**Hand-over after the visit to the bar mill**

The mill ships steel bar in bundles, and each bundle needs two metal tags welded to its end. A man does this with a hand gun, next to moving steel. They want a floor-standing six-axis robot arm, complete with its welding tool, that fetches tags and studs and welds them on. We'd sell 400 a year to mills like this one.

What it has to do:
- Carry 24 kg, with the load's centre up to 100 mm in front of the tool flange and 100 mm beside it.
- Reach 1,730 mm from its upright axis to the wrist centre.
- Work in every direction, as each mill puts its feeders elsewhere. Here they stand a quarter turn from the bundle.
- Weld on bundle ends 0.5 to 1.5 m above the floor and up to 1.5 m away.
- Fix two tags within 8 s, and return to a taught point within 0.2 mm.
- Hold still when the power fails.

What it meets:
- Eight M16 anchor rods in the floor, at the corners and mid-sides of a 480 mm square. The foot stays within 650 x 650 mm.
- Our own floor plates, which must also take the bare arm: four M16 on a 335 mm square and two 12 mm pins 260 mm apart.
- Our tool pattern: 62 mm spigot, eight M4 on a 56 mm circle.
- Studs 5 mm thick and 14 mm long. The welder's pulse is 32,000 A²s a stud.
- 200 V, 2 kW on average, and air at 4 to 6 bar.

The hall is full of scale and dust: IP54. Bar ends stick out and tear off anything that hangs loose round the tool. The hoist lifts 500 kg, and the whole machine must go up in one piece.

We are a machine builder with a foundry and a machine shop. We can't cut bevel gears or grind tooth flanks, and two fitters build each arm.

---

**What 24 kg does to six joints**

The load's centre lies 100 mm in front of the flange. If the flange face is 100 mm from the bend axis, the load sits 200 mm out and 100 mm aside, or 0.224 m away. That makes 24 kg × 9.81 × 0.224 m = 53 N m on bend, and the same on roll when the wrist is bent square. Beside the flange axis it is 24 × 9.81 × 0.1 = 24 N m.

For the links I take a shoulder 150 mm ahead of the swivel axis, a 760 mm lower arm, an elbow that rises 200 mm and a 795 mm forearm. Stretched, that is 150 + 760 + √(795² + 200²) = 1,730 mm.

With the arm level, the shoulder holds the load at 1.80 m (425 N m), forearm and wrist, 20 kg at 1.37 m (269), the elbow with its drives, 32 kg at 0.87 m (273), and the lower arm, 49 kg at 0.38 m (183): about 1,150 N m. The elbow holds 246 + 120 + 35, about 400 N m. The links' masses and centres are estimates.

**Height and floor**

The shoulder lies 505 mm above the arm's own foot. On the floor it would work nearly stretched at 1.5 m. A 635 mm pedestal puts the shoulder at 1.14 m, near the middle of the range. The farthest work then asks about 1.2 m between shoulder and wrist centre, of 1.58 m.

The pedestal is a weldment of S235: a 250 mm square tube with 10 mm wall, four ribs and two 20 mm plates. Stiffness sets the tube. The stretched arm puts about 1.3 kN m on it and tilts it by 1.3 × 10⁶ × 595 / (210,000 × 8.7 × 10⁷) = 0.04 mrad, or 0.07 mm at full reach. The top plate has the floor plates' threads and pin holes, so the bare arm fits both.

**Drives for the three heavy axes**

A belt or plain gear train would need separate bearings for the arm's tilting load. Cycloidal reducers bring their own, so swivel and shoulder each get a 121:1 unit rated at 1,225 N m, with a 2 kW motor. The motor gives 12.7 × 121 = 1,537 N m before losses, and turns at 3,970 rpm for 197°/s. The elbow has a 105:1 unit for 412 N m and an 850 W motor. That is the tightest joint: 400 of 412 N m, standing still at full stretch.

Each motor has a spring-applied brake. The shoulder's holds 20 × 121 = 2,420 N m.

Base, turret and lower arm are iron, because they are large and need stiffness. From the elbow outward the castings are A356: iron is 2.7 times as heavy, and the shoulder has only about 6% to spare. At 400 a year all these are sand castings, with cores for the hollow rooms, 1.5° draft and 3 mm on most machined faces. Each pair of bearing or reducer seats is bored from common datums.

**A full circle, with wires in it**

A fixed stop can't give a full circle. A nose 3.5° to each side and a turret lug 4° to each side meet 172.5° from the middle. So the lug pushes a block of 42CrMo4 along a curved slot for another 8.5°, and the axis stops at 181°. At each end of the slot sits a crush buffer: 38 kN × 27 mm takes about 1,000 J, my estimate for an overrun. It is renewed after that.

The wires could go straight up through a hollow reducer, but the motor would then stand off the axis and need another gear pair. I keep the motor on the axis and lay the harness round the base's central column, as an 870 mm loop in a hose between two block clamps. It rolls on a moulded HDPE liner, which keeps it off the base's rough floor and walls.

**Keeping leads away from bar ends**

Leads outside the wrist would be torn off, so roll axis and flange get a 50 mm passage. That decides the wrist. A motor on the bend axis would stick out 120 mm beside the fork. Drive tubes from behind would lie in the passage. Both wrist motors therefore lie crosswise in the forearm's crown, with a toothed belt under each side cover.

- Roll: 400 W, bevels 22:60 and a 30:1 strain-wave unit, 81.8:1, 66 N m rated against 53 plus the wrist's and the crown's own weight, still to be worked out.
- Bend: 400 W and an 80:1 flat strain-wave unit in one ear of the wrist, 63 N m against 53 plus about 2 for the wrist's own weight.
- Flange: 400 W, belt 18:56, bevels 15:32, spur pair 15:85, 37.6:1, 40 N m against 24. This motor must follow the bend to keep the flange at rest.

No catalogue reducer of the size that roll needs passes 50 mm, so that one is built to order. A gear maker supplies the bevels and the ground spur pair. An eccentric sleeve sets the spur pair's backlash and shims set the bevels. I expect up to 2.2 minutes of arc at the flange; with the stud 114 mm off its axis, that is 0.07 mm.

The tool's leads are 960 mm long from their clip to the wrist. Roll twists them by 200° / 0.96 m = 208°/m, about 260 with the bend's share, and torsion cable allows 360. A half turn of the flange would add 180° / 0.96 m = 188°/m. A rotary joint under the tool plate takes the flange's turns out.

**Two tags in one trip**

One head would visit the feeder twice. That makes four quarter-turn moves; at about 1.5 s each, 2 s remain for two picks and two welds. Two heads need one trip. They are splayed 20° to opposite sides, and half a turn of the flange swaps them. Each has a sprung gun, a suction cup and a sensor for the tag. The gun's barrel is acetal, to insulate it from the arm. At one stud per gun in 6.6 s the weld lead carries √(32,000 / 6.6) = 70 A r.m.s.: 25 mm² cable and 100 A slip rings.

Weld leads, air and valve wires come up outside the arm, in one wrapped bundle to a box on the elbow, apart from the arm's own harness. A terminal block and two hose unions there let the tool's leads be renewed with the rotary joint.

**Keeping scale out**

Gear rooms have lip seals on shafts and O-rings or liquid gasket on fixed faces. A V-ring closes the swivel gap. The sheet-steel covers over sealed rooms are laser-cut and lie on gaskets, and duckbill valves drain the base and the turret's cable trough. Shafts and rings are turned.

**Building it with two fitters**

The turret hangs over the open base while both ends of the harness loop are clamped in sight; then they are joined and set on the pedestal. Shoulder drive and lower arm follow. The elbow is built on a bench, where the wrist harness is wound three turns round the roll shaft through the open side box. Forearm, wrist, belts, covers and tool come last. Each belt is hung on its motor's pulley first, as the slots are too short to lift it over a flange. In service, grease goes in and out by plugs, and the battery lid turns over with its board still plugged in.

**Check against the brief**

- 24 kg: not shown. Standing still, on estimated masses, the elbow has only about 3% left and the shoulder 6%. The masses must be worked out from the model; if they use up either margin, that joint needs a larger reducer. Starts and stops with full load: to be tested.
- Reach 1,730 mm: met.
- Every direction: met by the axis, ±180°. The outside bundle needs a balancer in the cell, and is to be tested with it.
- Bundle ends 0.5 to 1.5 m high: met at 1.5 m away. How near they may lie depends on the bend's 112° with this tool: to be tested.
- Two tags in 8 s: to be tested. I plan 6.6 s with one head loaded at the feeder; loading the second adds about 1 s.
- 0.2 mm: to be tested.
- Holding without power: met by the brakes' ratings, 2,420 N m at the shoulder, 1,050 at the elbow, and 106, 104 and 49 at roll, bend and flange.
- Anchors (eight on 480 mm), floor plates (335 and 260 mm), tool pattern (62 mm, eight M4 on 56 mm): met. Foot 550 mm square, of 650: met.
- 500 kg: likely, not shown. The pieces add up to about 450 kg, and I specify 455, as slings are chosen by it; grease and lifting gear come on top, so it is to be weighed. Slinging it in one piece, pedestal included: the bracket and its two M12 screws are to be worked out, then tested.
- 200 V: met. 2 kW on average: to be tested.
- IP54: to be tested. The orders for the three large motors, the rotary joint and the tag sensors, which all stand in the open, must name it.
- Two fitters an arm: to be timed on the first build.
- Nothing loose round the tool: missed in part. From the rotary joint to the two heads, leads and hoses 140 to 240 mm long lie in the open. A guard on the tool plate must cover them before release, and the model doesn't have it. A plain box of 256 x 302 mm, 130 mm deep, would meet the forearm at 100° of bend, and a rib of the pedestal when the arm reaches down. So a closer shape has to be worked out together with the leads' paths, and the bend's range tried again with it. The guard's weight comes out of the 24 kg. Under the forearm, which is open below, the tool's leads bow at least 17 mm below its sides; their path must be raised or covered.
- Studs 5 x 14 mm: met by the chuck, 4.9 mm wide and 8 mm deep. The weld pulse through the slip rings, and suction at 4 bar: to be tested.

Weak spots still open: this tool meets the forearm from 112° of bend, though the joint goes to 150°, so the controller must limit it. The slip rings take the weld pulse only at rest, so the flange must stand still while a stud is welded; the welder needs an interlock. The roll reducer has one source, and a second must be found.

design.py (build123d, millimetres) builds the pieces and their assembly, and ends with product, the parts list, where each made piece names the folder of its shop programs. Its other words: bodies: what moves as one, the first standing still; joins: how the copies of a body hold; joints: a tree, each at 0 in the pose drawn; stops: copies that meet at the end of a range; couples: gears, screws, belts and cables; followers: pushed along until they touch; springs: their two ends; order: each copy with the way it comes from, and how far; show: about six seconds of the product at work; stands: false if it is held, hung or bolted down; mounted: what a wall, door or bench holds; pushed: stays until it is moved on; yearly: how many are made in a year; spec: the ratings, loads, sizes and flows of such a product; drives: what moves each axis; tools: tool points with their payload; harnesses: wires and cables with their ends, holds and runs, cut to length; tolerances: datums, sizes and fits that matter, by piece. Part 1 of 6:

FILE: design.py
"""Six-axis hollow-wrist arm (24 kg, 1,730 mm) on a pedestal, with a two-head stud gun that welds tags to steel bundles."""
import math
from collections import defaultdict
from functools import cache
from typing import NamedTuple

from build123d import *


# ---------------------------------------------------------------- axes
PEDESTAL_H = 635
SHOULDER_X, SHOULDER_Z = 150, 505
LOWER_ARM, ELBOW_RISE, FOREARM, WRIST = 760, 200, 795, 100
PASSAGE = 50  # clear bore through roll, bend and flange axes
POSE = {"swivel": 0, "shoulder": -37, "elbow": 32, "roll": 0, "bend": 97, "flange": 0}  # from lower arm upright, forearm level
# The bare arm's ranges. This tool meets the forearm from 112 degrees of bend, so the cell's program keeps inside that.
LIMITS = {"swivel": (-180, 180), "shoulder": (-105, 155), "elbow": (-160, 86), "roll": (-200, 200), "bend": (-150, 150), "flange": (-455, 455)}
SHOULDER, ELBOW, ROLL, BEND, CENTRE = (SHOULDER_X, SHOULDER_Z), (0, LOWER_ARM), (0, ELBOW_RISE), (FOREARM, 0), (0, 0)

# ---------------------------------------------------------------- shop practice
DRAFT, STOCK, LEAD = 1.5, 3, 0.5  # on castings: degrees, machining stock; lead-in chamfer
PLAY, GRIP = 0.04, 0.01  # comes off each spigot; goes on each bearing seat
BREAK = 0.4  # chamfer on cut edges that a hand meets; light pieces are tumbled instead
SHIM = 0.5  # shims are cut in steps of 0.05 about this size, and picked on assembly
PITCH = {3: 0.5, 4: 0.7, 5: 0.8, 6: 1, 8: 1.25, 10: 1.5, 12: 1.75, 16: 2}
CLEAR = {3: 3.4, 4: 4.5, 5: 5.5, 6: 6.6, 8: 9, 10: 11, 12: 13.5, 16: 18}
CAP_HEAD = {3: (5.5, 2.5), 4: (7, 3), 5: (8.5, 4), 6: (10, 5), 8: (13, 6), 10: (16, 8), 12: (18, 10), 16: (24, 14)}  # ISO 4762: across, key


# ---------------------------------------------------------------- features
# A side is the way a face looks ("-Y"), a level its place on that axis. Sketches lie in (y, z), (x, z) or (x, y).
class Holes(NamedTuple):
    side: str
    level: float
    spots: list
    d: float
    depth: float
    kind: str = "drilled"  # or tapped, reamed, jig reamed (to its end), flat (bottomed)
    through: bool = True
    counterbore: tuple = ()  # across, deep
    countersink: float = 0
    fine: float = 0  # the pitch, if it isn't coarse
    flat_end: bool = False  # a blind thread in a thin wall: flat drill, bottoming tap

    @property
    def pitch(self):
        return self.fine or PITCH[self.d]


class Bore(NamedTuple):
    side: str
    level: float
    floor: float
    at: tuple
    d: float
    lead: float = LEAD
    cored: float = 0  # the hole that is there before


class Pocket(NamedTuple):
    side: str
    level: float
    floor: float
    sketch: Face
    facing: bool = False  # the cutter may run out past the sketch


def tapped(side, level, spots, size, depth, through=False):
    return Holes(side, level, spots, size, depth, "tapped", through)


def deburred(holes):
    """Holes that stay open to the hand: their mouths are broken."""
    return holes._replace(countersink=holes.d + 2 * BREAK)


def far_mouths(holes, level):
    """The same break where through holes come out."""
    side = {"+": "-", "-": "+"}[holes.side[0]] + holes.side[1]
    return Holes(side, level, holes.spots, drilled(holes)[0], 2, countersink=holes.d + 2 * BREAK)


def grease_ports(side, level, spots, depth, through=False, sunk=0):
    return Holes(side, level, spots, PLUG, depth, "tapped", through, (PLUG_SEAT, sunk) * bool(sunk), fine=PLUG_PITCH)


def dowel_holes(side, level, spots, depth=6, through=False, kind="reamed"):
    return Holes(side, level, spots, 4, depth, kind, through)


def faced(side, floor, sketch, stock=STOCK):
    return Pocket(side, floor + sign(side) * stock, floor, sketch, True)


def sign(side):
    return -1 if side[0] == "-" else 1


def point(side, level, spot=CENTRE):
    u, v = spot
    return Vector({"X": (level, u, v), "Y": (u, level, v), "Z": (u, v, level)}[side[-1]])


def normal(side):
    return point(side, sign(side))


def on(side, level, spot=CENTRE, turn=0):
    """The place on a face, z out of it."""
    return Plane(point(side, level, spot), point(side, 0, (1, 0)), normal(side)).location * Rot(0, 0, turn)


def polar(radius, angle, centre=CENTRE):
    return centre[0] + radius * math.cos(math.radians(angle)), centre[1] + radius * math.sin(math.radians(angle))


def ring(circle, count, first=0, centre=CENTRE):
    return [polar(circle / 2, first + 360 * k / count, centre) for k in range(count)]


def grid(us, vs):
    return [(u, v) for u in us for v in vs]


def shifted(spots, by):
    return [(u + by[0], v + by[1]) for u, v in spots]


def disc(d, at=CENTRE):
    return Face(Wire.make_circle(d / 2, Plane((*at, 0))))


def chained(turns):
    """A face from (start, middle, end) arcs and single points, joined by straight lines."""
    edges = []
    for turn, following in zip(turns, turns[1:] + turns[:1]):
        if len(turn) == 3:
            edges.append(Edge.make_three_point_arc(*turn))
        if (following[0] - turn[-1]).length > 1e-6:
            edges.append(Edge.make_line(turn[-1], following[0]))
    face = Face(Wire(edges))
    return face if face.normal_at().Z > 0 else chained([turn[::-1] for turn in turns[::-1]])


def rounded(corners, radius=0):
    """A face through (u, v) or (u, v, radius) corners."""
    spots, turns = [Vector(*c[:2]) for c in corners], []
    for k, corner in enumerate(corners):
        p, r = spots[k], corner[2] if len(corner) > 2 else radius
        a, b = (spots[k - 1] - p).normalized(), (spots[(k + 1) % len(spots)] - p).normalized()
        half = math.acos(max(-1, a.dot(b))) / 2
        turns.append([p + a * (r / math.tan(half)), p + (a + b).normalized() * (r / math.sin(half) - r), p + b * (r / math.tan(half))] if r else [p])
    return chained(turns)


def rect(u0, u1, v0, v1, radius=0):
    return rounded([(u0, v0), (u1, v0), (u1, v1), (u0, v1)], radius)


def square(wide, high=None, radius=0, at=CENTRE):
    high = high or wide
    return rect(at[0] - wide / 2, at[0] + wide / 2, at[1] - high / 2, at[1] + high / 2, radius)


def hexagon(flats):
    return rounded(ring(flats / math.cos(math.pi / 6), 6))


def wrapped(circles):
    """The face inside a band drawn anticlockwise round (u, v, radius) circles."""
    def tangent(a, b):
        return math.degrees(math.atan2(b[1] - a[1], b[0] - a[0]) - math.acos((a[2] - b[2]) / math.dist(a[:2], b[:2])))
    turns = []
    for k, c in enumerate(circles):
        start = tangent(circles[k - 1], c)
        sweep = (tangent(c, circles[(k + 1) % len(circles)]) - start) % 360
        turns.append([Vector(polar(c[2], start + sweep * f, c)) for f in ((0, 0.5, 1) if c[2] else (0,))])
    return chained(turns)


def grown(sketch, by):
    return Face(sketch.outer_wire().offset_2d(by))


def pad(axis, sketch, start, end, draft=0, edge=0, both=False):
    """The sketch extruded from one level to another; edge rounds its far rim, or both rims."""
    plane = {"X": Plane.YZ.offset(start), "Y": Plane.XZ.offset(-start), "Z": Plane.XY.offset(start)}[axis[-1]]
    way, face = point(axis, end - start).normalized(), plane * sketch.face()
    with BuildPart() as part:
        extrude(face if face.normal_at().dot(way) > 0 else -face, abs(end - start), taper=draft)
        if edge:
            rims = part.edges().group_by(Axis((0, 0, 0), way))
            fillet(rims[-1] + rims[0] if both else rims[-1], edge)
    return part.part


def contour(start, steps, lead=LEAD, bore=False):
    """(radius, z) along (diameter, to z) steps, with a chamfer on each edge that stands out."""
    points, way = [], 1 if bore else -1
    for k, (d, end) in enumerate(steps):
        rises = [way * (steps[j][0] - d) / 2 if 0 <= j < len(steps) else 9 for j in (k - 1, k + 1)]
        first, last = (max(0, min(lead, rise / 2, (end - start) / 3)) for rise in rises)
        points += [(d / 2 + way * first, start)] * bool(first) + [(d / 2, start + first), (d / 2, end - last)] + [(d / 2 + way * last, end)] * bool(last)
        start = end
    return points


class Round(NamedTuple):
    """A turned shape along z: where it starts, then (diameter, to z) steps outside and inside."""
    start: float
    outside: list
    inside: list = ()
    lead: float = LEAD


def spun(section):
    with BuildPart() as part:
        revolve(Plane.XZ * section, Axis.Z)
    return part.part


def turned(*sizes):
    shape = sizes[0] if len(sizes) == 1 else Round(*sizes)
    inner = contour(shape.start, shape.inside, shape.lead, True) if shape.inside else [(0, shape.start), (0, shape.outside[-1][1])]
    return spun(rounded(contour(shape.start, shape.outside, shape.lead) + inner[::-1]))


def tube(outside, bore, start, end):
    return spun(rect(bore / 2, outside / 2, start, end))


def sector(centre, radius, start, end, width, corner=4):
    """A piece of a ring, between two angles."""
    inner, outer = ([Vector(polar(radius + way * width / 2, a, centre)) for a in (start, (start + end) / 2, end)] for way in (-1, 1))
    face = chained([outer, inner[::-1]])
    return face.fillet_2d(corner, face.vertices())


def drilled(holes):
    """Diameter and depth of the drill that opens these holes."""
    if holes.kind == "tapped":
        return round(holes.d - holes.pitch, 2), holes.depth + (0 if holes.through else (1.5 if holes.flat_end else 2) * holes.pitch)
    if holes.kind in ("reamed", "jig reamed"):
        return round(holes.d - (0.2 if holes.d <= 13 else 0.25), 2), holes.depth + (0 if holes.through or holes.kind == "jig reamed" else 1)
    return holes.d, holes.depth


def hole_shape(holes):
    r, (drill, deep) = holes.d / 2, drilled(holes)
    mouth = [(r, 0)]
    if holes.counterbore:
        mouth = [(holes.counterbore[0] / 2, 0), (holes.counterbore[0] / 2, -holes.counterbore[1]), (r, -holes.counterbore[1])]
    if holes.countersink:
        rim = mouth[0][0]
        mouth[:1] = [(holes.countersink / 2, 0), (rim, rim - holes.countersink / 2)]
    foot = [(0, -holes.depth)]
    if not holes.through and holes.kind != "flat":
        foot = [(drill / 2, -holes.depth), (drill / 2, -deep)] * (deep > holes.depth) + [(0, -deep - (0 if holes.flat_end else 0.3 * drill))]
    return spun(rounded([(0, 0), *mouth, (r, -holes.depth), *foot]))


def cutters(cut):
    if isinstance(cut, Holes):
        shape = hole_shape(cut)
        return [on(cut.side, cut.level, spot) * shape for spot in cut.spots]
    if isinstance(cut, Pocket):
        return [pad(cut.side, cut.sketch, cut.floor, cut.level + sign(cut.side) * cut.facing)]
    r, deep = cut.d / 2, abs(cut.level - cut.floor)
    mouth = [(r + cut.lead, 0), (r, -cut.lead)] if cut.lead else [(r, 0)]
    return [on(cut.side, cut.level, cut.at) * spun(rounded([(0, 0), *mouth, (r, -deep), (0, -deep)]))]


def machine(*cuts):
    """Cuts faces, pockets, bores and holes into the part that is being built."""
    for cut in cuts:
        add(cutters(cut), mode=Mode.SUBTRACT)


def pierced(outline, *holes):
    """A flat sketch: the outline less windows and (diameter, spots) holes."""
    with BuildSketch() as flat:
        add(outline)
        for hole in holes:
            add([disc(hole[0], spot) for spot in hole[1]] if isinstance(hole, tuple) else hole, mode=Mode.SUBTRACT)
    return flat.face()


def plate(flat, thickness, *cuts):
    with BuildPart() as part:
        extrude(flat, thickness, dir=(0, 0, 1))
        machine(*cuts)
    return part.part


def chamfered_plate(flat, thickness, *cuts):
    """A plate with both edges of its outline broken."""
    with BuildPart() as part:
        extrude(flat, thickness, dir=(0, 0, 1))
        chamfer([edge for face in part.faces().filter_by(Plane.XY) for edge in face.outer_wire().edges()], BREAK)
        machine(*cuts)
    return part.part


class Gear(NamedTuple):
    module: float
    teeth: float
    shift: float = 0
    backlash: float = 0.06

    @property
    def pitch(self):
        return self.module * self.teeth

    @property
    def tip(self):
        return self.module * (self.teeth + 2 + 2 * self.shift)

    @property
    def root(self):
        return self.tip - 4.5 * self.module

    def flank(self):
        """(radius, half the tooth's angle) up the involute."""
        pressure = math.radians(20)
        base = self.pitch / 2 * math.cos(pressure)
        thick = self.module * (math.pi / 2 + 2 * self.shift * math.tan(pressure)) - self.backlash
        low = max(base, self.root / 2)
        radii = [low + (self.tip / 2 - low) * f for f in (0, 0.5, 1)]
        rolls = [math.acos(base / r) for r in radii]
        return [(r, math.degrees(thick / self.pitch + math.tan(pressure) - pressure - math.tan(a) + a)) for r, a in zip(radii, rolls)]


def gear_outline(gear):
    flank, turns = gear.flank(), []
    for k in range(gear.teeth):
        for way in (-1, 1):
            middle = 360 * k / gear.teeth
            half = [[Vector(polar(gear.root / 2, middle + way * flank[0][1]))]] * (flank[0][0] > gear.root / 2 + 0.01)
            half.append([Vector(polar(r, middle + way * a)) for r, a in flank])
            turns += half if way < 0 else [turn[::-1] for turn in half[::-1]]
    return chained(turns)


def tooth_gaps(gear, start, end):
    return pad("Z", pierced(disc(gear.tip + 2), gear_outline(gear)), start, end)


# ---------------------------------------------------------------- bought drives
class Cycloid(NamedTuple):
    """Two-stage cycloidal reducer. z runs from the case's seat toward the output."""
    flange: float
    flange_t: float
    spigot: float
    rear: float
    output: float
    face: float
    case_circle: float
    case_screw: int
    clusters: list  # (radius, angle) of the output screws between two cranks
    output_screw: int
    pinion: Gear
    crank: Gear
    pins: int = 40

    @property
    def ratio(self):
        return 1 + self.pins * self.crank.teeth / self.pinion.teeth

    @property
    def motor(self):
        return self.rear + 50

    def case_spots(self, centre=CENTRE):
        return ring(self.case_circle, 16, 11.25, centre)

    def output_spots(self, centre=CENTRE):
        return [polar(r, middle + a, centre) for middle in (30, 150, 270) for r, a in self.clusters]

    def crank_spots(self):
        return ring(self.pinion.pitch + self.crank.pitch, 3, 90)


class Servo(NamedTuple):
    """AC servo motor. The shaft points along +z from the flange face."""
    frame: float
    flange_t: float
    pilot: float
    pilot_h: float
    circle: float
    screw: int
    shaft: float
    shaft_l: float
    key: float
    rotor: float
    body: float
    brake: float
    encoder: float
    sealed: bool = False  # a small motor with M12 sockets

    def spots(self, centre=CENTRE, first=45):
        return ring(self.circle, 4, first, centre)


BIG = Cycloid(221, 24, 186, 22, 160, 58, 204, 10, [(68, -24), (68, -8), (68, 8), (68, 24), (50, -11), (50, 11)], 10, Gear(1.25, 18), Gear(1.25, 54))
SMALL = Cycloid(159, 18, 136, 18, 118, 48, 147, 6, [(49, -19), (49, 0), (49, 19), (33, 0)], 8, Gear(1, 20), Gear(1, 52))
MOTOR_2KW = Servo(130, 14, 110, 6, 145, 8, 22, 35, 6, 78, 141, 24, 23)
MOTOR_850W = MOTOR_2KW._replace(body=104)
MOTOR_400W = Servo(60, 9, 50, 3, 70, 5, 14, 30, 5, 30, 72, 28, 20)
MOTOR_ROLL = MOTOR_400W._replace(sealed=True)  # it stands in the open
BIG_SOCKET_X, BIG_SOCKET_Y = 82, 14  # angled sockets on the large motors
SMALL_SOCKET_X, SMALL_SOCKET_Y, SMALL_SOCKET_Z = 36, 9, -68  # sockets on the small motors face the tail
ROLL_SOCKET_X, ROLL_SOCKET_Y, ROLL_SOCKET_Z = 34, -7, (-20, -109)  # power, encoder
PINION_START, KEY_END, PINION_HUB, PINION_TEETH = 9, 25, [(36, 31), (25.5, 38)], (50.5, 62)  # from the motor's flange face; the hub steps down for the hob
CRANK_PIN, CRANK_GEAR_W = 20, 9
BUFFER, BUFFER_PITCH, BUFFER_SUNK, BUFFER_GRIP = (50, 24, 34), 22, 10, 20  # rubber-faced stop block; the walls of its slot take the blow, not its screws
BUFFER_WEDGE = 7  # its rubber faces lean so much, to meet the stops flat
PLUG, PLUG_PITCH, PLUG_SEAT, GREASE_WAY = 10, 1, 16, 8.5  # grease plugs to DIN 908, and the drilling behind them
TIE_BRIDGE = (11, 8)  # of a cable tie mount: from its screw, high


def pinion_blank(unit):
    return Round(PINION_START, [*PINION_HUB, (math.floor(unit.pinion.root - 0.3), PINION_TEETH[0]), (unit.pinion.tip, PINION_TEETH[1])],
                 [(MOTOR_2KW.shaft, MOTOR_2KW.shaft_l), (CLEAR[6], PINION_TEETH[1])])


# ---------------------------------------------------------------- pedestal
PED_T, PED_FOOT, PED_TOP, PED_ANCHOR, ANCHOR_H = 20, 550, 390, 240, 44
PED_COLUMN, PED_WALL, PED_CORNER = 250, 10, 25
PED_RIB = (80, 48, 150)  # wide at the foot, at the top; high before it tapers
PED_CLEAR = PEDESTAL_H - 2 * PED_T
ANCHORS = [spot for spot in grid((-PED_ANCHOR, 0, PED_ANCHOR), (-PED_ANCHOR, 0, PED_ANCHOR)) if spot != CENTRE]
ANCHOR_HOLES = Holes("+Z", PED_T, ANCHORS, CLEAR[16], PED_T)

# ---------------------------------------------------------------- base; z = 0 is the mounting face
FOOT, FOOT_T, FOOT_RELIEF, FOOT_PAD = 375, 25, 5, 200
FOOT_BOLTS, FOOT_PINS = grid((-167.5, 167.5), (-167.5, 167.5)), grid((-130, 130), (-170,))
FOOT_PIN, FOOT_DIAMOND = (12, 50), (11.95, 1.5)  # the second pin's head and lands give 0.2 either way along the line to the first
DRUM_D, DRUM_TOP = 392, 163
BASE_FLOOR = 28  # its top; it carries the column's whole overturning moment to the feet
CABLE_RING = (100, 182)  # radii of the room round the column
# The harness rolls in a loop round the column, in a polyurethane hose between two block clamps, on a polyethylene liner.
LOOP_R, LOOP_D, BASE_CLAMP, TURRET_CLAMP, TURRET_TIE = 146, 30, 140, 150, 190  # path, hose, angles of the holds
LOOP_CLAMP, LOOP_CLAMP_PITCH, LOOP_CLAMP_PLATE, LOOP_PAD = (59, 30, 42), 40, 3, 4  # DIN 3015-1 size 4, on a cast pad
GLIDE_T, GLIDE_TOP = 3, 160  # the liner's wall and rim
GLIDE_END, GLIDE_ARCH = 130, 95  # its floor ends so many degrees each way, at an arch toward the connector box
GLIDE_SCREWS = [polar(128, way * (GLIDE_END - 5)) for way in (-1, 1)]
SWIVEL_SEAL, SEAL_FACE = (380, 393, 9), 168  # a V-ring on the drum's rim: seat, outside, high; its lip runs on the skirt
COLUMN_TOP, COLUMN_ROOF = 145, 22
BOX_FACE, BOX_HALF, BOX_TOP, PANEL_T = -311, 146, 140, 4
GASKET_SHEET, GASKET_T = 1.2, 1  # free, squeezed
BOX_ROOM = rect(-133, 133, 19, 126, 22)
WELL, WELL_TOP, LID_T = (BOX_FACE, -255, -70, 130), 196, 2  # battery well; the turret's trough passes 5 over its screws
WELL_ROOM = rect(-304, -264, -52, 112, 6)
WELL_SCREWS, WELL_BUSH = grid((-302, -266), (-60, 120)), (-280, 50)  # the lead leaves the dry well by a sealing bush in its floor
PANEL_SCREWS = grid((-136, -10, 136), (12, 133))
WELL_BOSS = square(34, 14, 3, (BOX_FACE, PANEL_SCREWS[3][0]))  # on the well's floor, over the panel's middle screw
DRAIN_D, DRAIN_PLUG_L = 8, 8  # a rubber duckbill valve in each drain lets water out and keeps dust out
BASE_DRAINS = Holes("-Z", FOOT_RELIEF, ring(2 * LOOP_R + 14, 8, 22.5), DRAIN_D, BASE_FLOOR - FOOT_RELIEF)
BASE_EARTH, BASE_EARTH_X = (-30, 107), -247  # the frame's own earth stud, behind the panel
GREASE_HOSE_D, GREASE_HOSE_HOLE, HOSE_BUSH_D = 8, (-30, 78), 16  # a hose from the rear panel feeds the swivel reducer from below
# Swivel stop: the turret's lug pushes a block along a T-slot, so the axis passes 180 degrees either way and meets a buffer at 181.
# The drive's peak gives 14 kN there. An overrun at full speed and reach (1,000 J) crushes the buffer at 38 kN, and it is then renewed.
SWIVEL_STOP_R, STOP_TRAVEL, STOP_PLAY = 218, 8.5, 0.2  # travel in degrees each way
STOP_Z, STOP_FOOT_H, KEEPER_T = (110, 141, 163), 22, 5  # slot's floor, keeper's seat, nose's top
STOP_FOOT, STOP_NOSE, STOP_LUG, SWIVEL_BUFFER = (34, 11), (22, 3.5), (24, 4), (33, 6.75)  # width, degrees each way
STOP_SLOT_END, STOP_LIPS = STOP_FOOT[1] + STOP_TRAVEL + 2 * SWIVEL_BUFFER[1], 10  # the block drops in beyond the lips, which then hold its heel down
STOP_CRUSH = 7.5  # degrees that the block runs on while it crushes a buffer
STOP_HOUSING = sector(CENTRE, SWIVEL_STOP_R + 3, 136, 224, 62, 6)  # iron round the slot, under the box's roof


def stop_sector(width, half, corner, radius=SWIVEL_STOP_R):
    return sector(CENTRE, radius, 180 - half, 180 + half, width, corner)


KEEPER = stop_sector(54, STOP_SLOT_END + 1.5, 12, 224)
KEEPER_SCREWS = [polar(243, 180 + 14 * k) for k in range(-2, 3)]
STOP_UNDERCUT = Pocket("+Z", STOP_Z[0] + STOP_FOOT_H + STOP_PLAY, STOP_Z[0], stop_sector(STOP_FOOT[0] + STOP_PLAY, STOP_LIPS + 6, 1))
SEAL_SEAT = Pocket("+Z", DRUM_TOP + 1, SEAL_FACE - SWIVEL_SEAL[2], pierced(disc(DRUM_D), disc(SWIVEL_SEAL[0])))
BASE_CUTS = {
    "foot": faced("-Z", 0, square(FOOT)),
    "carrier screw seats": Holes("-Z", COLUMN_TOP - COLUMN_ROOF - 8, BIG.output_spots(), 17, 8, "flat", False),
    "column top": Bore("+Z", COLUMN_TOP + 5 + STOCK, COLUMN_TOP + 5, CENTRE, 2 * CABLE_RING[0] + 6, 0),
    "carrier register": Bore("+Z", COLUMN_TOP + 5, COLUMN_TOP, CENTRE, BIG.output),
    "carrier screws": Holes("+Z", COLUMN_TOP, BIG.output_spots(), CLEAR[10], COLUMN_ROOF),
    "bolt seats": Holes("+Z", FOOT_T + 1, FOOT_BOLTS, 32, 2, "flat", False),
    "foot bolts": Holes("-Z", 0, FOOT_BOLTS, CLEAR[16], FOOT_T + 1),
    "foot pins": Holes("-Z", 0, FOOT_PINS, 12, FOOT_T + 1, "reamed", countersink=13),
    "well rim": faced("+Z", WELL_TOP, rect(*WELL)),
    "well lid screws": tapped("+Z", WELL_TOP, WELL_SCREWS, 5, 11),
    "well bush": Holes("+Z", BOX_TOP - 4, [WELL_BUSH], 13, 10),
    "panel face": faced("-X", BOX_FACE, rect(-BOX_HALF - 2, BOX_HALF + 2, 0, BOX_TOP + 2), 6),
    "panel screws": tapped("-X", BOX_FACE, PANEL_SCREWS, 5, 11),
    "loop clamp": tapped("+Z", BASE_FLOOR + LOOP_PAD, ring(LOOP_CLAMP_PITCH, 2, BASE_CLAMP, polar(LOOP_R, BASE_CLAMP)), 6, 12),
    "liner screws": tapped("+Z", BASE_FLOOR, GLIDE_SCREWS, 4, 11),
    "earth seat": Holes("-X", BASE_EARTH_X - 5, [BASE_EARTH], 22, 5, "flat", False),
    "earth stud": tapped("-X", BASE_EARTH_X, [BASE_EARTH], 4, 8),
    "box drain": Holes("-Z", FOOT_RELIEF, [(-204, -60)], DRAIN_D, 15),
    "grease port": grease_ports("-Z", COLUMN_TOP - COLUMN_ROOF - 2, [CENTRE], COLUMN_ROOF + 10, True),
    "grease hose hole": Holes("-X", -CABLE_RING[0] - 2, [GREASE_HOSE_HOLE], HOSE_BUSH_D, 30),
    "keeper seat": Pocket("+Z", STOP_Z[1] + STOCK + 1, STOP_Z[1], stop_sector(56, STOP_SLOT_END + 6, 10, 224)),
    **{f"{hand} buffer room": Pocket("+Z", STOP_Z[1], STOP_Z[0], sector(CENTRE, SWIVEL_STOP_R, 180 + way * STOP_LIPS, 180 + way * STOP_SLOT_END, STOP_FOOT[0] + STOP_PLAY, 6.2))
       for hand, way in (("left", -1), ("right", 1))},
    "stop slot": Pocket("+Z", STOP_Z[1], STOP_Z[0], stop_sector(STOP_NOSE[0] + 1, STOP_LIPS + 5, 6.2)),
    "earth terminal": Holes("-Y", -FOOT_PAD, [(0, 15)], 6, 15, "tapped", False, counterbore=(14, 2)),  # its spot face is left bare
    "keeper screws": tapped("+Z", STOP_Z[1], KEEPER_SCREWS, 6, 14),
}
# Rear panel, in (y, z)
SIGNAL_INLET, POWER_INLET = ((111, 72), 70), ((54, 72), 103)  # middle, screw pitch: bulkhead housings 6B and 16B to EN 175301-801
INLET_W, INLET_SCREWS, INLET_WINDOW = 43, 32, 35  # across
AIR_INLET, USER_INLET, GREASE_INLET, EARTH_STUD = (4, 104), (-4, 55), (-112, 113), (-14, 27)
USER_SOCKET_D, USER_SOCKET_PITCH, AIR_PORT_D = 29, 29, 20
AIR_THREAD = (16.662, 1.337)  # G3/8, ISO 228
SMALL_BLANK, SMALL_BLANK_SCREWS = rect(-94, -24, 77, 122, 3), grid((-88, -30), (83, 116))
LARGE_BLANK = rounded([(-28, 10), (-28, 69), (-98, 69), (-98, 103), (-140, 103), (-140, 26), (-124, 10)], 3)
LARGE_BLANK_SCREWS = [(-35, 24), (-35, 62), (-105, 96), (-126, 40)]
SMALL_WINDOW, LARGE_WINDOW = rect(-80, -38, 85, 114, 3), rect(-116, -44, 24, 60, 3)
EARTH_BAR, EARTH_BAR_AT, EARTH_BAR_SCREWS, EARTH_WAYS, EARTH_PITCH = (84, 10, 12), (-78, 72), ring(74, 2), 8, 8
BOARD, BOARD_T, BOARD_AT, BOARD_SCREWS, BOARD_STANDOFF = (130, 34), 1.6, (-284, 30), grid((-60, 60), (-12, 12)), 8

# ---------------------------------------------------------------- turret
SKIRT_D, SKIRT_Z, STEP_D, STEP_TOP, DECK = 458, (166, 188), 380, 222, 293
SWIVEL_SEAT = COLUMN_TOP + BIG.face
SWIVEL_MOTOR = SWIVEL_SEAT + BIG.motor
SHOULDER_SEAT = -100
SHOULDER_MOTOR, SHOULDER_FACE = SHOULDER_SEAT + BIG.motor, SHOULDER_SEAT - BIG.face
TURRET_BLOCK = rounded([(-100, -112, 30), (60, -112, 20), (128, -146, 10), (226, 0, 165), (130, 136, 12), (-100, 136, 12)])
CHEEK = wrapped([(-74, 280, 0), (182, 280, 0), (*SHOULDER, 132), (120, 500, 112)])
CHEEK_Y = (-97, -78)
SCOOP_SLOPE = rounded([(-90, 270), (145, 270), (-52, 612, 30), (-52, 650), (-90, 650)])  # in (y, z)
TROUGH_Z, TROUGH_SIDE = (209, 285), -255
TROUGH = rounded([(-60, 138, 0), (-128, 138, 30), (-226, 70, 130), (-226, -92, 170), (-121, -260, 8), (122, -260, 8), (122, -100, 0), (-60, -100, 0)])
# A wall with a slit grommet parts the trough's sealed room from the drained bay in which the conduit begins.
TROUGH_WALL, ENTRY, ENTRY_W, ENTRY_D = 12, (-20, -212), 42, 20  # wall; the grommet's place, width and bore
TROUGH_ROOM = rounded([(-66, 126, 8), (-124, 126, 20), (-211, 62, 116), (-211, -88, 156), (-112, -245, 8), (ENTRY[0] - TROUGH_WALL / 2, -245, 8), (ENTRY[0] - TROUGH_WALL / 2, -172, 8),
                       (-55, -143, 10), (-75, -143, 10), (-123, -80, 20), (-156, -54, 12), (-156, 60, 20), (-124, 81, 20), (-66, 81, 8)])
CONDUIT_BAY = rect(ENTRY[0] + TROUGH_WALL / 2, 110, -245, -165, 8)
TROUGH_SEAT = rounded([(-53, 150), (-135, 150), (-232, 80), (-232, -98), (-128, -268), (132, -268), (132, -156), (-24, -156), (-50, -130), (-68, -130),
                       (-114, -70), (-146, -45), (-146, 55), (-122, 71), (-53, 71)], 10)  # the lid's seat
TROUGH_FLOOR, LOOP_ROOF, TROUGH_LID_T = 224, 211, 3
FOAM_SHEET, FOAM_T = 3, 2  # the lid's gasket: free, squeezed
DECK_GLAND, DECK_GLAND_AT = (32, 16), (-92, 103.5)  # thread, bundle; the motors' plugs go on after threading
CABLE_SLOT = wrapped([(*polar(150, 214), 26), (*polar(152, 246), 26)])
TROUGH_LID_SCREWS = [(-150, 114), (-217.5, 0), (-203, -113), (-160, -182), (-122, -242), (115.5, -200)]
TROUGH_LEDGE_SCREWS = [(-59.5, 103.5), (-116, -78), (-62, -137), (ENTRY[0], -176)]
SIDE_COVER_SCREWS = [(-106, 224), (-106, 272), (-18, 274), (15, 218), (104, 218), (108, 274)]
BRACKET_FACE, BRACKET_T, BRACKET_SCREWS = -140, 12, grid((-8, 40), (318,))
STOP_R, SHOULDER_STOP_Y = 147, -122  # the shoulder buffer's path; the face of the stop that it meets
SHOULDER_STOP = (206.5, 282)  # from, to: going back, the arm meets it before the transport bracket
SIDE_PAD_Y = 138  # a pad for the user's equipment
TURRET_CLAMPING = [deburred(tapped("-Z", SKIRT_Z[0], [polar(210, a) for a in (56, 72, 88, 104, 312, 322)], 8, 25, True)),
                   deburred(tapped("-Y", CHEEK_Y[0], [(-38, 312), (-20, 372), (40, 312), (40, 345), (74, 312), (132, 314), (162, 316)], 8, 20, True))]  # holes that hold it on the mill
TROUGH_DRAINS = [Holes("-Z", SKIRT_Z[0], [(-202, -28), (-190, -85)], DRAIN_D, TROUGH_FLOOR - SKIRT_Z[0] + 1), Holes("-Z", TROUGH_Z[0], [(-106, -224)], DRAIN_D, TROUGH_FLOOR - TROUGH_Z[0])]
BAY_DRAIN = deburred(Holes("-Z", TROUGH_Z[0], [(94, -230)], 12, TROUGH_FLOOR - TROUGH_Z[0]))  # it stays open
SWIVEL_VENT, SHOULDER_VENT = [polar(75, 45)], [polar(75, 90, SHOULDER)]  # the old grease leaves here
TURRET_CUTS = {
    "swivel seat": Bore("-Z", SWIVEL_SEAT - STOCK, SWIVEL_SEAT, CENTRE, BIG.flange + 15, 0, BIG.spigot - 10),
    "swivel register": Bore("-Z", SWIVEL_SEAT, SWIVEL_SEAT + BIG.rear + 1, CENTRE, BIG.spigot, 1, BIG.spigot - 10),
    "swivel case screws": tapped("-Z", SWIVEL_SEAT, BIG.case_spots(), 10, 19),
    "loop tie mount": tapped("-Z", LOOP_ROOF, [polar(LOOP_R - TIE_BRIDGE[0], TURRET_TIE)], 4, 8),
    "loop clamp": tapped("-Z", LOOP_ROOF - LOOP_PAD, ring(LOOP_CLAMP_PITCH, 2, TURRET_CLAMP, polar(LOOP_R, TURRET_CLAMP)), 6, 11.5),
    "seal face": Bore("-Z", SKIRT_Z[0], SEAL_FACE, CENTRE, SWIVEL_SEAL[1] + 5, 0, 352),
    "swivel motor pilot": Bore("-Z", SWIVEL_MOTOR - 26, SWIVEL_MOTOR + STOCK + 1, CENTRE, MOTOR_2KW.pilot, LEAD, 100),
    "deck notch": Pocket("+Z", DECK + 1, TROUGH_Z[1], rect(-112, -53, 71, 150, 10)),
    "trough rim": Pocket("+Z", TROUGH_Z[1] + STOCK + 0.4, TROUGH_Z[1], TROUGH_SEAT),
    "grommet slot": Pocket("+Z", TROUGH_Z[1], TROUGH_Z[1] - ENTRY_W, square(36, ENTRY_W, 9.5, ENTRY)),
    "trough lid screws": tapped("+Z", TROUGH_Z[1], TROUGH_LID_SCREWS, 5, 11),
    "trough tie mount": tapped("+Z", TROUGH_FLOOR, [(-172, 20)], 4, 8),
    "shoulder seat": Bore("-Y", SHOULDER_SEAT - STOCK, SHOULDER_SEAT, SHOULDER, BIG.flange + 19, 0, BIG.spigot - 10),
    "shoulder register": Bore("-Y", SHOULDER_SEAT, SHOULDER_SEAT + BIG.rear + 1, SHOULDER, BIG.spigot, 1, BIG.spigot - 10),
    "shoulder case screws": tapped("-Y", SHOULDER_SEAT, BIG.case_spots(SHOULDER), 10, 19),
    "side cover face": faced("-Y", TROUGH_SIDE, rect(-126, 126, TROUGH_Z[0] - 2, TROUGH_Z[1] + 5), 5),
    "side cover screws": tapped("-Y", TROUGH_SIDE, SIDE_COVER_SCREWS, 5, 15),
    "shoulder motor seat": Bore("+Y", SHOULDER_MOTOR + STOCK, SHOULDER_MOTOR, SHOULDER, 184, 0, 100),
    "shoulder motor pilot": Bore("+Y", SHOULDER_MOTOR, SHOULDER_MOTOR - 40, SHOULDER, MOTOR_2KW.pilot, 1, 100),
    "shoulder motor screws": tapped("+Y", SHOULDER_MOTOR, MOTOR_2KW.spots(SHOULDER), 8, 14),
    "shoulder vent way": Holes("+Y", SHOULDER_MOTOR, SHOULDER_VENT, GREASE_WAY, 47),
    "shoulder vent": grease_ports("+Y", SHOULDER_MOTOR, SHOULDER_VENT, 11),
    "bracket face": Pocket("+Z", 340, 289, rect(BRACKET_FACE - 20, BRACKET_FACE, -36, 68, 9.5)),
}
SWIVEL_MOTOR_SEAT = [Bore("+Z", SWIVEL_MOTOR + STOCK, SWIVEL_MOTOR, CENTRE, 168, 0), Bore("+Z", SWIVEL_MOTOR, SWIVEL_MOTOR - 2, CENTRE, MOTOR_2KW.pilot, 1)]  # and its lead-in
TURRET_JIG = {
    "swivel motor screws": tapped("+Z", SWIVEL_MOTOR, MOTOR_2KW.spots(first=0), 8, 14),
    "swivel vent way": Holes("+Z", SWIVEL_MOTOR, SWIVEL_VENT, GREASE_WAY, 44),
    "swivel vent": grease_ports("+Z", SWIVEL_MOTOR, SWIVEL_VENT, 11),
    "deck tie mount": tapped("+Z", DECK, [(-20, 104)], 4, 8),
    "trough ledge screws": tapped("+Z", TROUGH_Z[1], TROUGH_LEDGE_SCREWS, 5, 11),
    "bay drain": BAY_DRAIN,
    "skirt holes, from above": far_mouths(TURRET_CLAMPING[0], SKIRT_Z[1] + 1),
    "side pad holes": deburred(tapped("+Y", SIDE_PAD_Y, grid((14, 102), (240, 268)), 6, 12)),
    "bracket screws": tapped("-X", BRACKET_FACE, BRACKET_SCREWS, 12, 22),
}

# ---------------------------------------------------------------- lower arm; origin on the shoulder axis
# z, rear, front, outer ridge, floor of the harness channel, inner face
ARM_ROWS = [(40, -112, 112, -180, -172, -132), (90, -100, 102, -199, -178, -131), (140, -94, 88, -219, -186, -133), (190, -91, 73, -240, -198, -143),
            (240, -89, 60, -255, -208, -155), (290, -88, 52, -259, -212, -158), (340, -88, 47, -259, -212, -158), (390, -87, 45, -259, -212, -158),
            (440, -86, 45, -255, -211, -157), (490, -85, 46, -243, -206, -154), (540, -83, 49, -224, -195, -148), (590, -80, 54, -201, -180, -138),
            (640, -77, 61, -178, -163, -126), (690, -74, 69, -158, -147, -114), (740, -72, 74, -146, -138, -110)]
ARM_WALL, ARM_RIDGE, ARM_COVER_Y = 8, 20, -256
SHOULDER_HUB_D, SHOULDER_HUB_Y = 250, (-106, -182)
ELBOW_HUB_D, ELBOW_HUB_Y = 178, (-105, -150)
HUB_DISH = (12, 2.5)  # a cast dish round each cluster of screws on the elbow's hub: radius about the screws, depth
ELBOW_SEAT = -80
ELBOW_MOTOR, ELBOW_FACE = ELBOW_SEAT + SMALL.motor, ELBOW_SEAT - SMALL.face
ARM_OVALS = [square(84, 42, 20, (-3, 162)), square(76, 42, 20, (-6, 640))]  # core holes in the outer face
ARM_PORTS = [disc(60, (-22, 305)), disc(60, (-22, 440))]  # and in the inner
ARM_COVER = rounded([(-84, 258), (86, 258), (92, 326), (42, 344, 20), (40, 410), (-83, 410)], 8)
ARM_COVER_SCREWS = [(-76, 285), (41, 285), (-75, 392), (34, 392)]
ELBOW_STOP_R = 104  # the elbow buffer's path
ARM_CLAMPING = [deburred(tapped("-Y", SHOULDER_HUB_Y[1], [polar(98, a) for a in (0, -60, -120, 180)], 8, 29, True)),
                deburred(tapped("-Y", ELBOW_HUB_Y[1], [polar(69, a, ELBOW) for a in (10, 65, 115, 170)], 8, 27, True))]  # holes that hold it on the mill
SHOULDER_PORT, ELBOW_PORT = polar(56, 205), polar(36, 90, ELBOW)  # a groove leads the grease from each into its reducer's middle
BUFFER_SEATS = {"shoulder": (-128, STOP_R), "elbow": (-96, LOWER_ARM - ELBOW_STOP_R)}  # y, z


def buffer_cuts(joint):
    y, z = BUFFER_SEATS[joint]
    return {f"{joint} buffer slot": Pocket("+Y", y, y - BUFFER_SUNK, square(BUFFER[0] + 0.1, BUFFER[1] + 5, 4.2, (0, z))),
            f"{joint} buffer screws": tapped("+Y", y - BUFFER_SUNK, ring(BUFFER_PITCH, 2, 0, (0, z)), 10, 17)}


ARM_CUTS = {
    "shoulder register": Bore("+Y", SHOULDER_FACE + 5, SHOULDER_FACE, CENTRE, BIG.output),
    "elbow register": Bore("+Y", ELBOW_FACE + 5, ELBOW_FACE, ELBOW, SMALL.output),
    "shoulder grease way": Pocket("+Y", SHOULDER_FACE, SHOULDER_FACE - 3, wrapped([(*CENTRE, 6.5), (*SHOULDER_PORT, 6.5)])),
    "elbow grease way": Pocket("+Y", ELBOW_FACE, ELBOW_FACE - 3, wrapped([(*ELBOW, 6.5), (*ELBOW_PORT, 6.5)])),
    "shoulder buffer pad": Pocket("+Y", -124, BUFFER_SEATS["shoulder"][0], rect(-56, 56, STOP_R - 20, STOP_R + 34, 10)),
    "elbow buffer pad": faced("+Y", BUFFER_SEATS["elbow"][0], rect(-54, 54, LOWER_ARM - ELBOW_STOP_R - 45, LOWER_ARM - ELBOW_STOP_R + 20)),
    **buffer_cuts("shoulder"),
    **buffer_cuts("elbow"),
    "equipment holes": tapped("+Y", -152, grid((-66, 22), (258, 470)), 6, 18, True),
    "shoulder screws": Holes("-Y", SHOULDER_HUB_Y[1], BIG.output_spots(), CLEAR[10], 24, counterbore=(17, 10), countersink=18),
    "elbow screws": Holes("-Y", ELBOW_HUB_Y[1] + HUB_DISH[1], SMALL.output_spots(ELBOW), CLEAR[8], 19.5, counterbore=(14, 5.5), countersink=15),
    "shoulder grease port": grease_ports("-Y", SHOULDER_HUB_Y[1], [SHOULDER_PORT], 24, True),
    "elbow grease port": grease_ports("-Y", ELBOW_HUB_Y[1], [ELBOW_PORT], 22, True),
    "cover pad": faced("-Y", ARM_COVER_Y, rect(-92, 64, 235, 445), 4),
    "cover screws": tapped("-Y", ARM_COVER_Y, ARM_COVER_SCREWS, 6, 12),
}

# ---------------------------------------------------------------- elbow; origin on the elbow axis
ELBOW_BODY = rounded([(-116, 83, 6), (-116, -36, 30), (-28, -152, 100), (296, 122, 4), (296, 190, 0), (143, 190, 0), (143, 114, 3), (78, 83, 30)])
ELBOW_Y, MOTOR_ROOM = (-68, 35), rounded([(-106, 73, 10), (-106, -32, 22), (-26, -138, 90), (88, -41, 20), (88, 73, 10)])
BARREL_D, BARREL_X = 162, (141, 298)
SIDE_BOX, SIDE_FACE = rounded([(141, 108, 14), (294, 108, 52), (294, 278, 46), (141, 278, 14)]), -150
SIDE_ROOM = rounded([(154, 121, 44), (281, 121, 42), (281, 265, 38), (154, 265, 24)])
SIDE_SCREWS = [(153, 266), (240, 270), (286, 195), (232, 116), (149, 180)]
DOME, DOME_TOP, DOME_WALL = rounded([(158, 124, 16), (279, 124, 44), (279, 263, 38), (158, 263, 20)]), -196, 5
SPOUT, SPOUT_Y, SPOUT_ANGLE, CONDUIT_D = (150, 112), -175, 226, 35
# The spout is open to the joint face, so the cover goes on over the wired harness. A slit grommet fills it and seals on the housing.
SPOUT_BORE, SPOUT_GROOVE = 39, 43  # a grommet's collar lies in the groove, and its ribs in the conduit's corrugations
SPOUT_GROMMET, SPOUT_COLLAR = (-28, -12), (-25, -19)  # from the mouth
STRUT_ROOM = rounded([(104, 6), (126, 6), (216, 82), (216, 94), (150, 94), (104, 70)], 6)
USER_PLATE = rounded([(98, -8), (132, -8), (230, 76), (230, 106), (140, 106), (98, 84)], 6)
USER_PLATE_SCREWS = [(108, -2), (175, 38), (223, 99), (105, 80)]
USER_OUTLET, AIR_OUTLET, ELBOW_GROMMET = (140, 58), (182, 76), (117, 22)
SHELF_POSTS, POST_Z, POST_H, SHELF_T = grid((168, 238), (-42, 42)), 286, 40, 5
ROLL_FLANGE_X, ROLL_CASE_D, ROLL_CASE_END, ROLL_OUTPUT = 131, 134, 178, 184
ROLL_CASE_SCREWS, ROLL_OUTPUT_SCREWS = ring(148, 10, -126)[:8], ring(92, 10)  # none behind the motor
ROLL_BEARING = (110, 140, 16)  # 6822; its outer ring slides in a seat without a shoulder, as the reducer locates the shaft
ROLL_BEARING_X = BARREL_X[1] - ROLL_BEARING[2]
LIFTING_LUG = (-36, -116)
MARK_PAD = (104, 212, 234, 16)  # the raised pad for the elbow's zero mark: radius, from, to, wide
# A buttress carries the upper stop into the housing's top: 65 MPa in its root at the drive's peak (10.7 kN), 160 at an overrun (27 kN).
UPPER_STOP = rounded([(-26, 70, 4), (62, 56, 4), (72, 80, 10), (26, 95, 12), (17, 107, 6), (-8.5, 107, 4), (-8.5, 83, 8), (-26, 80, 4)])
LOWER_STOP = (14, 36)  # from, to
SIDE_BOX_TIE, ROLL_LEAD_HOLE, ROLL_GLAND = (199, -76), (-128, 246), (20, 10)  # gland: thread, bundle
STRUT_BOSS, STRUT_BOSS_Y = (134, 32), ELBOW_Y[0] - 3
HOSE_BRACKET_X, HOSE_BRACKET_Y, HOSE_BRACKET_Z = (-96, -48, 10), (9, 33), (81, 210)  # foot's end, upright, tip
HOSE_BRACKET_T, HOSE_BRACKET_R = 5, 10
HOSE_BRACKET_SCREWS = grid((-88, -73), (sum(HOSE_BRACKET_Y) / 2,))
CLIP_SCREW = tapped("+Z", HOSE_BRACKET_Z[1], [(-22, sum(HOSE_BRACKET_Y) / 2)], 6, HOSE_BRACKET_T, True)  # a P-clip holds the tool's leads on the roll axis
CLIP_EYE, CLIP_D, CLIP_W, CLIP_T = (-24, -9), 18, 20, 2  # its eye from the screw, bore, wide, thick
ROLL_ROOM_D = 146  # where the wrist leads roll
ELBOW_VENT = [(-22, -42)]

ELBOW_CUTS = {
    "elbow seat": Bore("-Y", ELBOW_SEAT - STOCK, ELBOW_SEAT, CENTRE, SMALL.flange + 13, 0, SMALL.spigot - 10),
    "elbow register": Bore("-Y", ELBOW_SEAT, ELBOW_SEAT + SMALL.rear + 1, CENTRE, SMALL.spigot, 1, SMALL.spigot - 10),
    "elbow case screws": tapped("-Y", ELBOW_SEAT, SMALL.case_spots(), 6, 14),
    "side face": faced("-Y", SIDE_FACE, SIDE_BOX),
    "side cover screws": tapped("-Y", SIDE_FACE, SIDE_SCREWS, 4, 10),
    "motor seat": Pocket("+Y", ELBOW_MOTOR + STOCK, ELBOW_MOTOR, square(136, radius=27)),
    "motor pilot": Bore("+Y", ELBOW_MOTOR, ELBOW_MOTOR - 34, CENTRE, MOTOR_850W.pilot, 1, 100),
    "motor screws": tapped("+Y", ELBOW_MOTOR, MOTOR_850W.spots(), 8, 16),
    "user plate pad": Pocket("+Y", ELBOW_Y[1] + 2 + STOCK, ELBOW_Y[1] + 2, grown(USER_PLATE, 4)),
    "user plate screws": tapped("+Y", ELBOW_Y[1] + 2, USER_PLATE_SCREWS, 4, 10),
    "rear face": Bore("-X", BARREL_X[0] - STOCK, BARREL_X[0], ROLL, BARREL_D + 1, 0, ROLL_CASE_D - 10),
    "roll register": Bore("-X", BARREL_X[0], ROLL_CASE_END + 4, ROLL, ROLL_CASE_D, LEAD, ROLL_CASE_D - 10),
    "roll case screws": tapped("-X", BARREL_X[0], shifted(ROLL_CASE_SCREWS, ROLL), 6, 14),
    "front face": faced("+X", BARREL_X[1], disc(BARREL_D + 2, ROLL)),
    "roll bearing seat": Bore("+X", BARREL_X[1], ROLL_BEARING_X - 6, ROLL, ROLL_BEARING[1] + PLAY, LEAD, ROLL_CASE_D - 10),
    "shelf pads": faced("+Z", POST_Z, rect(150, 256, -60, 60), 4),
    "shelf screws": tapped("+Z", POST_Z, SHELF_POSTS, 8, 13),
    "hose bracket pad": Pocket("+Z", HOSE_BRACKET_Z[0] + 2, HOSE_BRACKET_Z[0], rect(-106, -36, 4, 44, 9)),
    "hose bracket screws": tapped("+Z", HOSE_BRACKET_Z[0], HOSE_BRACKET_SCREWS, 4, 9, True),
    "tie mount": tapped("+Z", 277, [SIDE_BOX_TIE], 4, 12, True),
    "vent way": Holes("+Z", 84, ELBOW_VENT, GREASE_WAY, 42),
    "vent": grease_ports("+Z", 84, ELBOW_VENT, 14, sunk=3),
    "roll gland": Holes("-X", BARREL_X[0], [ROLL_LEAD_HOLE], ROLL_GLAND[0], 22, "tapped", counterbore=(30, 5), fine=1.5),
    "strut boss holes": tapped("-Y", STRUT_BOSS_Y, ring(18, 2, 0, STRUT_BOSS), 5, 7),
    "lifting hole": Holes("-Y", ELBOW_Y[0] - 2, [LIFTING_LUG], 12, 22, "tapped", False, countersink=14),
}

# ---------------------------------------------------------------- roll drive; x as in the elbow, origin on the roll axis
# 410 degrees a second is 5,590 rpm at the motor and 9.7 m/s at the bevels; the motor's rated torque gives 3.4 N m at the reducer, which asks 2.2 for 50 N m.
ROLL_BEVELS, ROLL_BEVEL_W, ROLL_RATIO = (Gear(1.5, 22, backlash=0.04), Gear(1.5, 60, backlash=0.04)), 9, 30
ROLL_INPUT_D, ROLL_WHEEL_X = 65, 118  # the wheel's seat on the reducer's hollow shaft, and its shoulder
ROLL_MOTOR_X, ROLL_PAD_Y, ROLL_PLATE_T, GEAR_CASE_X, GEAR_CASE_D, GEAR_CASE_FLANGE = 86, -57.5, 8, 45, 124, 8
ROLL_PLATE, ROLL_PLATE_SCREWS = (70, 92), grid((-22, 22), (-40, 40))
ROLL_MOTOR_Y, PINION_WAY = ROLL_PAD_Y - SHIM - ROLL_PLATE_T, 65
LINER_D, LINER_SCREWS = 55, ring(68, 4, 45)
GEAR_CASE_CUTS = {
    "joint face": faced("+X", ROLL_FLANGE_X, disc(BARREL_D + 2)),
    "register": Bore("+X", ROLL_FLANGE_X, ROLL_FLANGE_X - 4, CENTRE, 110, LEAD, 98),
    "case screws": Holes("+X", ROLL_FLANGE_X, ROLL_CASE_SCREWS, CLEAR[6], GEAR_CASE_FLANGE + 2),
    "rear face": faced("-X", GEAR_CASE_X, disc(92)),
    "screw seats": Holes("-X", ROLL_FLANGE_X - GEAR_CASE_FLANGE - 4, ROLL_CASE_SCREWS, 11, 4, "flat", False),
    "liner bore": Bore("-X", GEAR_CASE_X, GEAR_CASE_X + 9, CENTRE, LINER_D, LEAD, 46),
    "liner screws": tapped("-X", GEAR_CASE_X, LINER_SCREWS, 4, 8, True),
    "motor pad": Pocket("-Y", -BARREL_D / 2 - 0.5, ROLL_PAD_Y, rect(38, ROLL_FLANGE_X - GEAR_CASE_FLANGE, -66, 66, 9.5)),
    "pinion way": Bore("-Y", ROLL_PAD_Y, -34, (ROLL_MOTOR_X, 0), PINION_WAY, LEAD),
    "plate screws": tapped("-Y", ROLL_PAD_Y, shifted(ROLL_PLATE_SCREWS, (ROLL_MOTOR_X, 0)), 5, 10),
    "grease ports": grease_ports("+Z", GEAR_CASE_D / 2 + 1, ring(28, 2, 0, (ROLL_MOTOR_X, 0)), 15, True, 3),
}
ROOT_X, ROOT_T, SPOOL_D = 301, 17, 62
ROOT_SCREWS, ROOT_PIN, ROOT_HOLE_D = ring(92, 5, 90), polar(46, -90), 12  # evenly spaced, one at the top
LEAD_WAY, LEAD_WAY_D = (19.5, 39.5), 16  # the wrist leads and their plugs pass into the forearm
DRIVER_CAP = (20, 7)  # it shuts the driver's way to the top screw
LINER = Round(GEAR_CASE_X - 4, [(78, GEAR_CASE_X), (LINER_D - PLAY, ROLL_OUTPUT + 9)], [(PASSAGE, ROLL_OUTPUT + 9)])
LINER_SEAL = (LINER_D, 68, 5)
ROLL_SHAFT = Round(ROLL_OUTPUT - 3, [(78 - PLAY, ROLL_OUTPUT), (106, ROLL_OUTPUT + 12), (SPOOL_D, ROLL_BEARING_X), (ROLL_BEARING[0] + 2 * GRIP, BARREL_X[1]), (116 - 2 * PLAY, ROOT_X + 3)],
                   [(LINER_SEAL[1], ROLL_OUTPUT + 2), (LINER_D + 2, ROLL_OUTPUT + 10), (PASSAGE, ROOT_X + 3)])
ROLL_SHAFT_CUTS = {
    "driver ways": Holes("+Z", ROOT_X + 3, ROLL_OUTPUT_SCREWS[:2] + ROLL_OUTPUT_SCREWS[3:], 11, ROOT_X + 3 - ROLL_BEARING_X),
    "lead and driver way": Pocket("+Z", ROOT_X + 3, ROLL_BEARING_X - 0.5, wrapped([(*LEAD_WAY, LEAD_WAY_D / 2), (*ROLL_OUTPUT_SCREWS[2], 5.5)])),
    "forearm screws": tapped("+Z", ROOT_X + 3, ROOT_SCREWS, 10, ROOT_X + 3 - ROLL_BEARING_X, True),
    "forearm pin": Holes("+Z", ROOT_X + 3, [ROOT_PIN], 8, 11, "reamed", False, countersink=9),
    "output screws": Holes("-Z", ROLL_OUTPUT, ROLL_OUTPUT_SCREWS, CLEAR[6], 12),
    "tie mount": tapped("-X", -SPOOL_D / 2, [(0, 266)], 4, 6.5, True),
}

# ---------------------------------------------------------------- forearm; origin on the roll axis, over the elbow axis
CHEEK_R, RIM = 58, 8
FOREARM_TURNS = [[(304, -10)], [(304, -11), (309, -22), (320, -27)], [(520, -27), (580, -29), (640, -35)], [polar(CHEEK_R, a, BEND) for a in (-98, 0, 77)],
                 [(640, 97), (610, 103), (580, 105)], [(334, 105), (326, 102), (320, 96)], [(304, 64)]]
BELT_ROOM_TURNS = [[(322, -12), (324, -17), (329, -19)], [(520, -19), (580, -21), (641, -27)], [polar(CHEEK_R - RIM, a, BEND) for a in (-98, 0, 77)],
                   [(638, 89), (609, 95), (580, 97)], [(344, 97), (328, 90), (322, 74)]]


def forearm_outline(turns, fuller=0):
    """A side view of the forearm; fuller: by so much, for the draft."""
    return chained([[Vector(x + fuller * (x - 580) / 270, z + fuller * math.tanh((z - 20) / 15)) for x, z in turn] for turn in turns])


FOREARM_SIDE = forearm_outline(FOREARM_TURNS)
BEND_SIDE, FLANGE_SIDE = -79, 85  # cover faces
BEND_WALL, FLANGE_WALL = (-66, -71), (71, 77)  # each cheek's wall: inside, belt side
BEND_FACE = -62  # where the reducer bears
COVER_SKIN, COVER_RIM, COVER_EDGE = 2.5, 10.5, 3
COVER_ROOM = chained([[Vector(p) for p in turn] for turn in (
    [(322, -6), (325, -13), (332, -16)], [(520, -16), (580, -18), (641, -24)],
    [polar(CHEEK_R - COVER_RIM, a, BEND) for a in (-98, 0, 77)],
    [(638, 86), (609, 92), (580, 94)], [(346, 94), (329, 87), (322, 70)])])
BEND_COVER_T, FLANGE_COVER_T = 6, 10
COVER_SUNK = 3.5  # how deep the screws' heads lie in both covers
COVER_SCREWS = [(308, 30), (345, 101), (460, 101), (575, 101), (690, 81), polar(54, 70, BEND), polar(54, 5, BEND), polar(54, -60, BEND),
                (730, -44.5), (640, -31), (550, -23.5), (460, -23), (372, -23)]
MOTOR_Z, CROWN_ROOM = 65, (33, 97)
BELT_PITCH, BELT_W, BELT_T, MOTOR_TEETH, FLANGE_TEETH = 5, 9, 1.7, 18, 56  # HTD 5M
BEND_MOTOR, BEND_MOTOR_Y, BEND_BELT_Y = (420, MOTOR_Z), -52, -72.5
FLANGE_MOTOR, FLANGE_MOTOR_Y, FLANGE_BELT_Y = (534, MOTOR_Z), 62, 82.5
MOTOR_PLATE, MOTOR_PLATE_T, MOTOR_PLATE_SLOTS = (-50, 62, -30, 30), 5, grid((-41, 54), (-18, 18))
PLATE_SCREW, PLATE_SCREW_WASHER = (4, 12), (9, 0.8)  # a captive washer bridges each slot: across, thick
BEND_OUTPUT_SCREWS, BEND_CASE_SCREWS, BEND_CASE_D, CENTRING_D = ring(72, 12, 15), ring(102, 8, 22.5), 110, 44
EAR_BEARING, EAR_BEARING_Y = (65, 85, 10), 70  # 6813; its outer ring slides in the cheek, as the reducer locates the wrist
CHEEK_BOSS_Y = EAR_BEARING_Y + EAR_BEARING[2]


def plate_screws(motor):
    return [(motor[0] - u, motor[1] + v) for u, v in MOTOR_PLATE_SLOTS]


def motor_window(motor):
    return rect(motor[0] - 47, motor[0] + 34, CROWN_ROOM[0] + 0.5, CROWN_ROOM[1] - 0.5, 4)


def plate_seat(motor):
    return rect(motor[0] - MOTOR_PLATE[1] - 3, motor[0] - MOTOR_PLATE[0] + 3, CROWN_ROOM[0] + 1.5, CROWN_ROOM[1] - 1.5, 7)


CHEEK_HOLES = grid((FOREARM - 62,), (-14, 14))
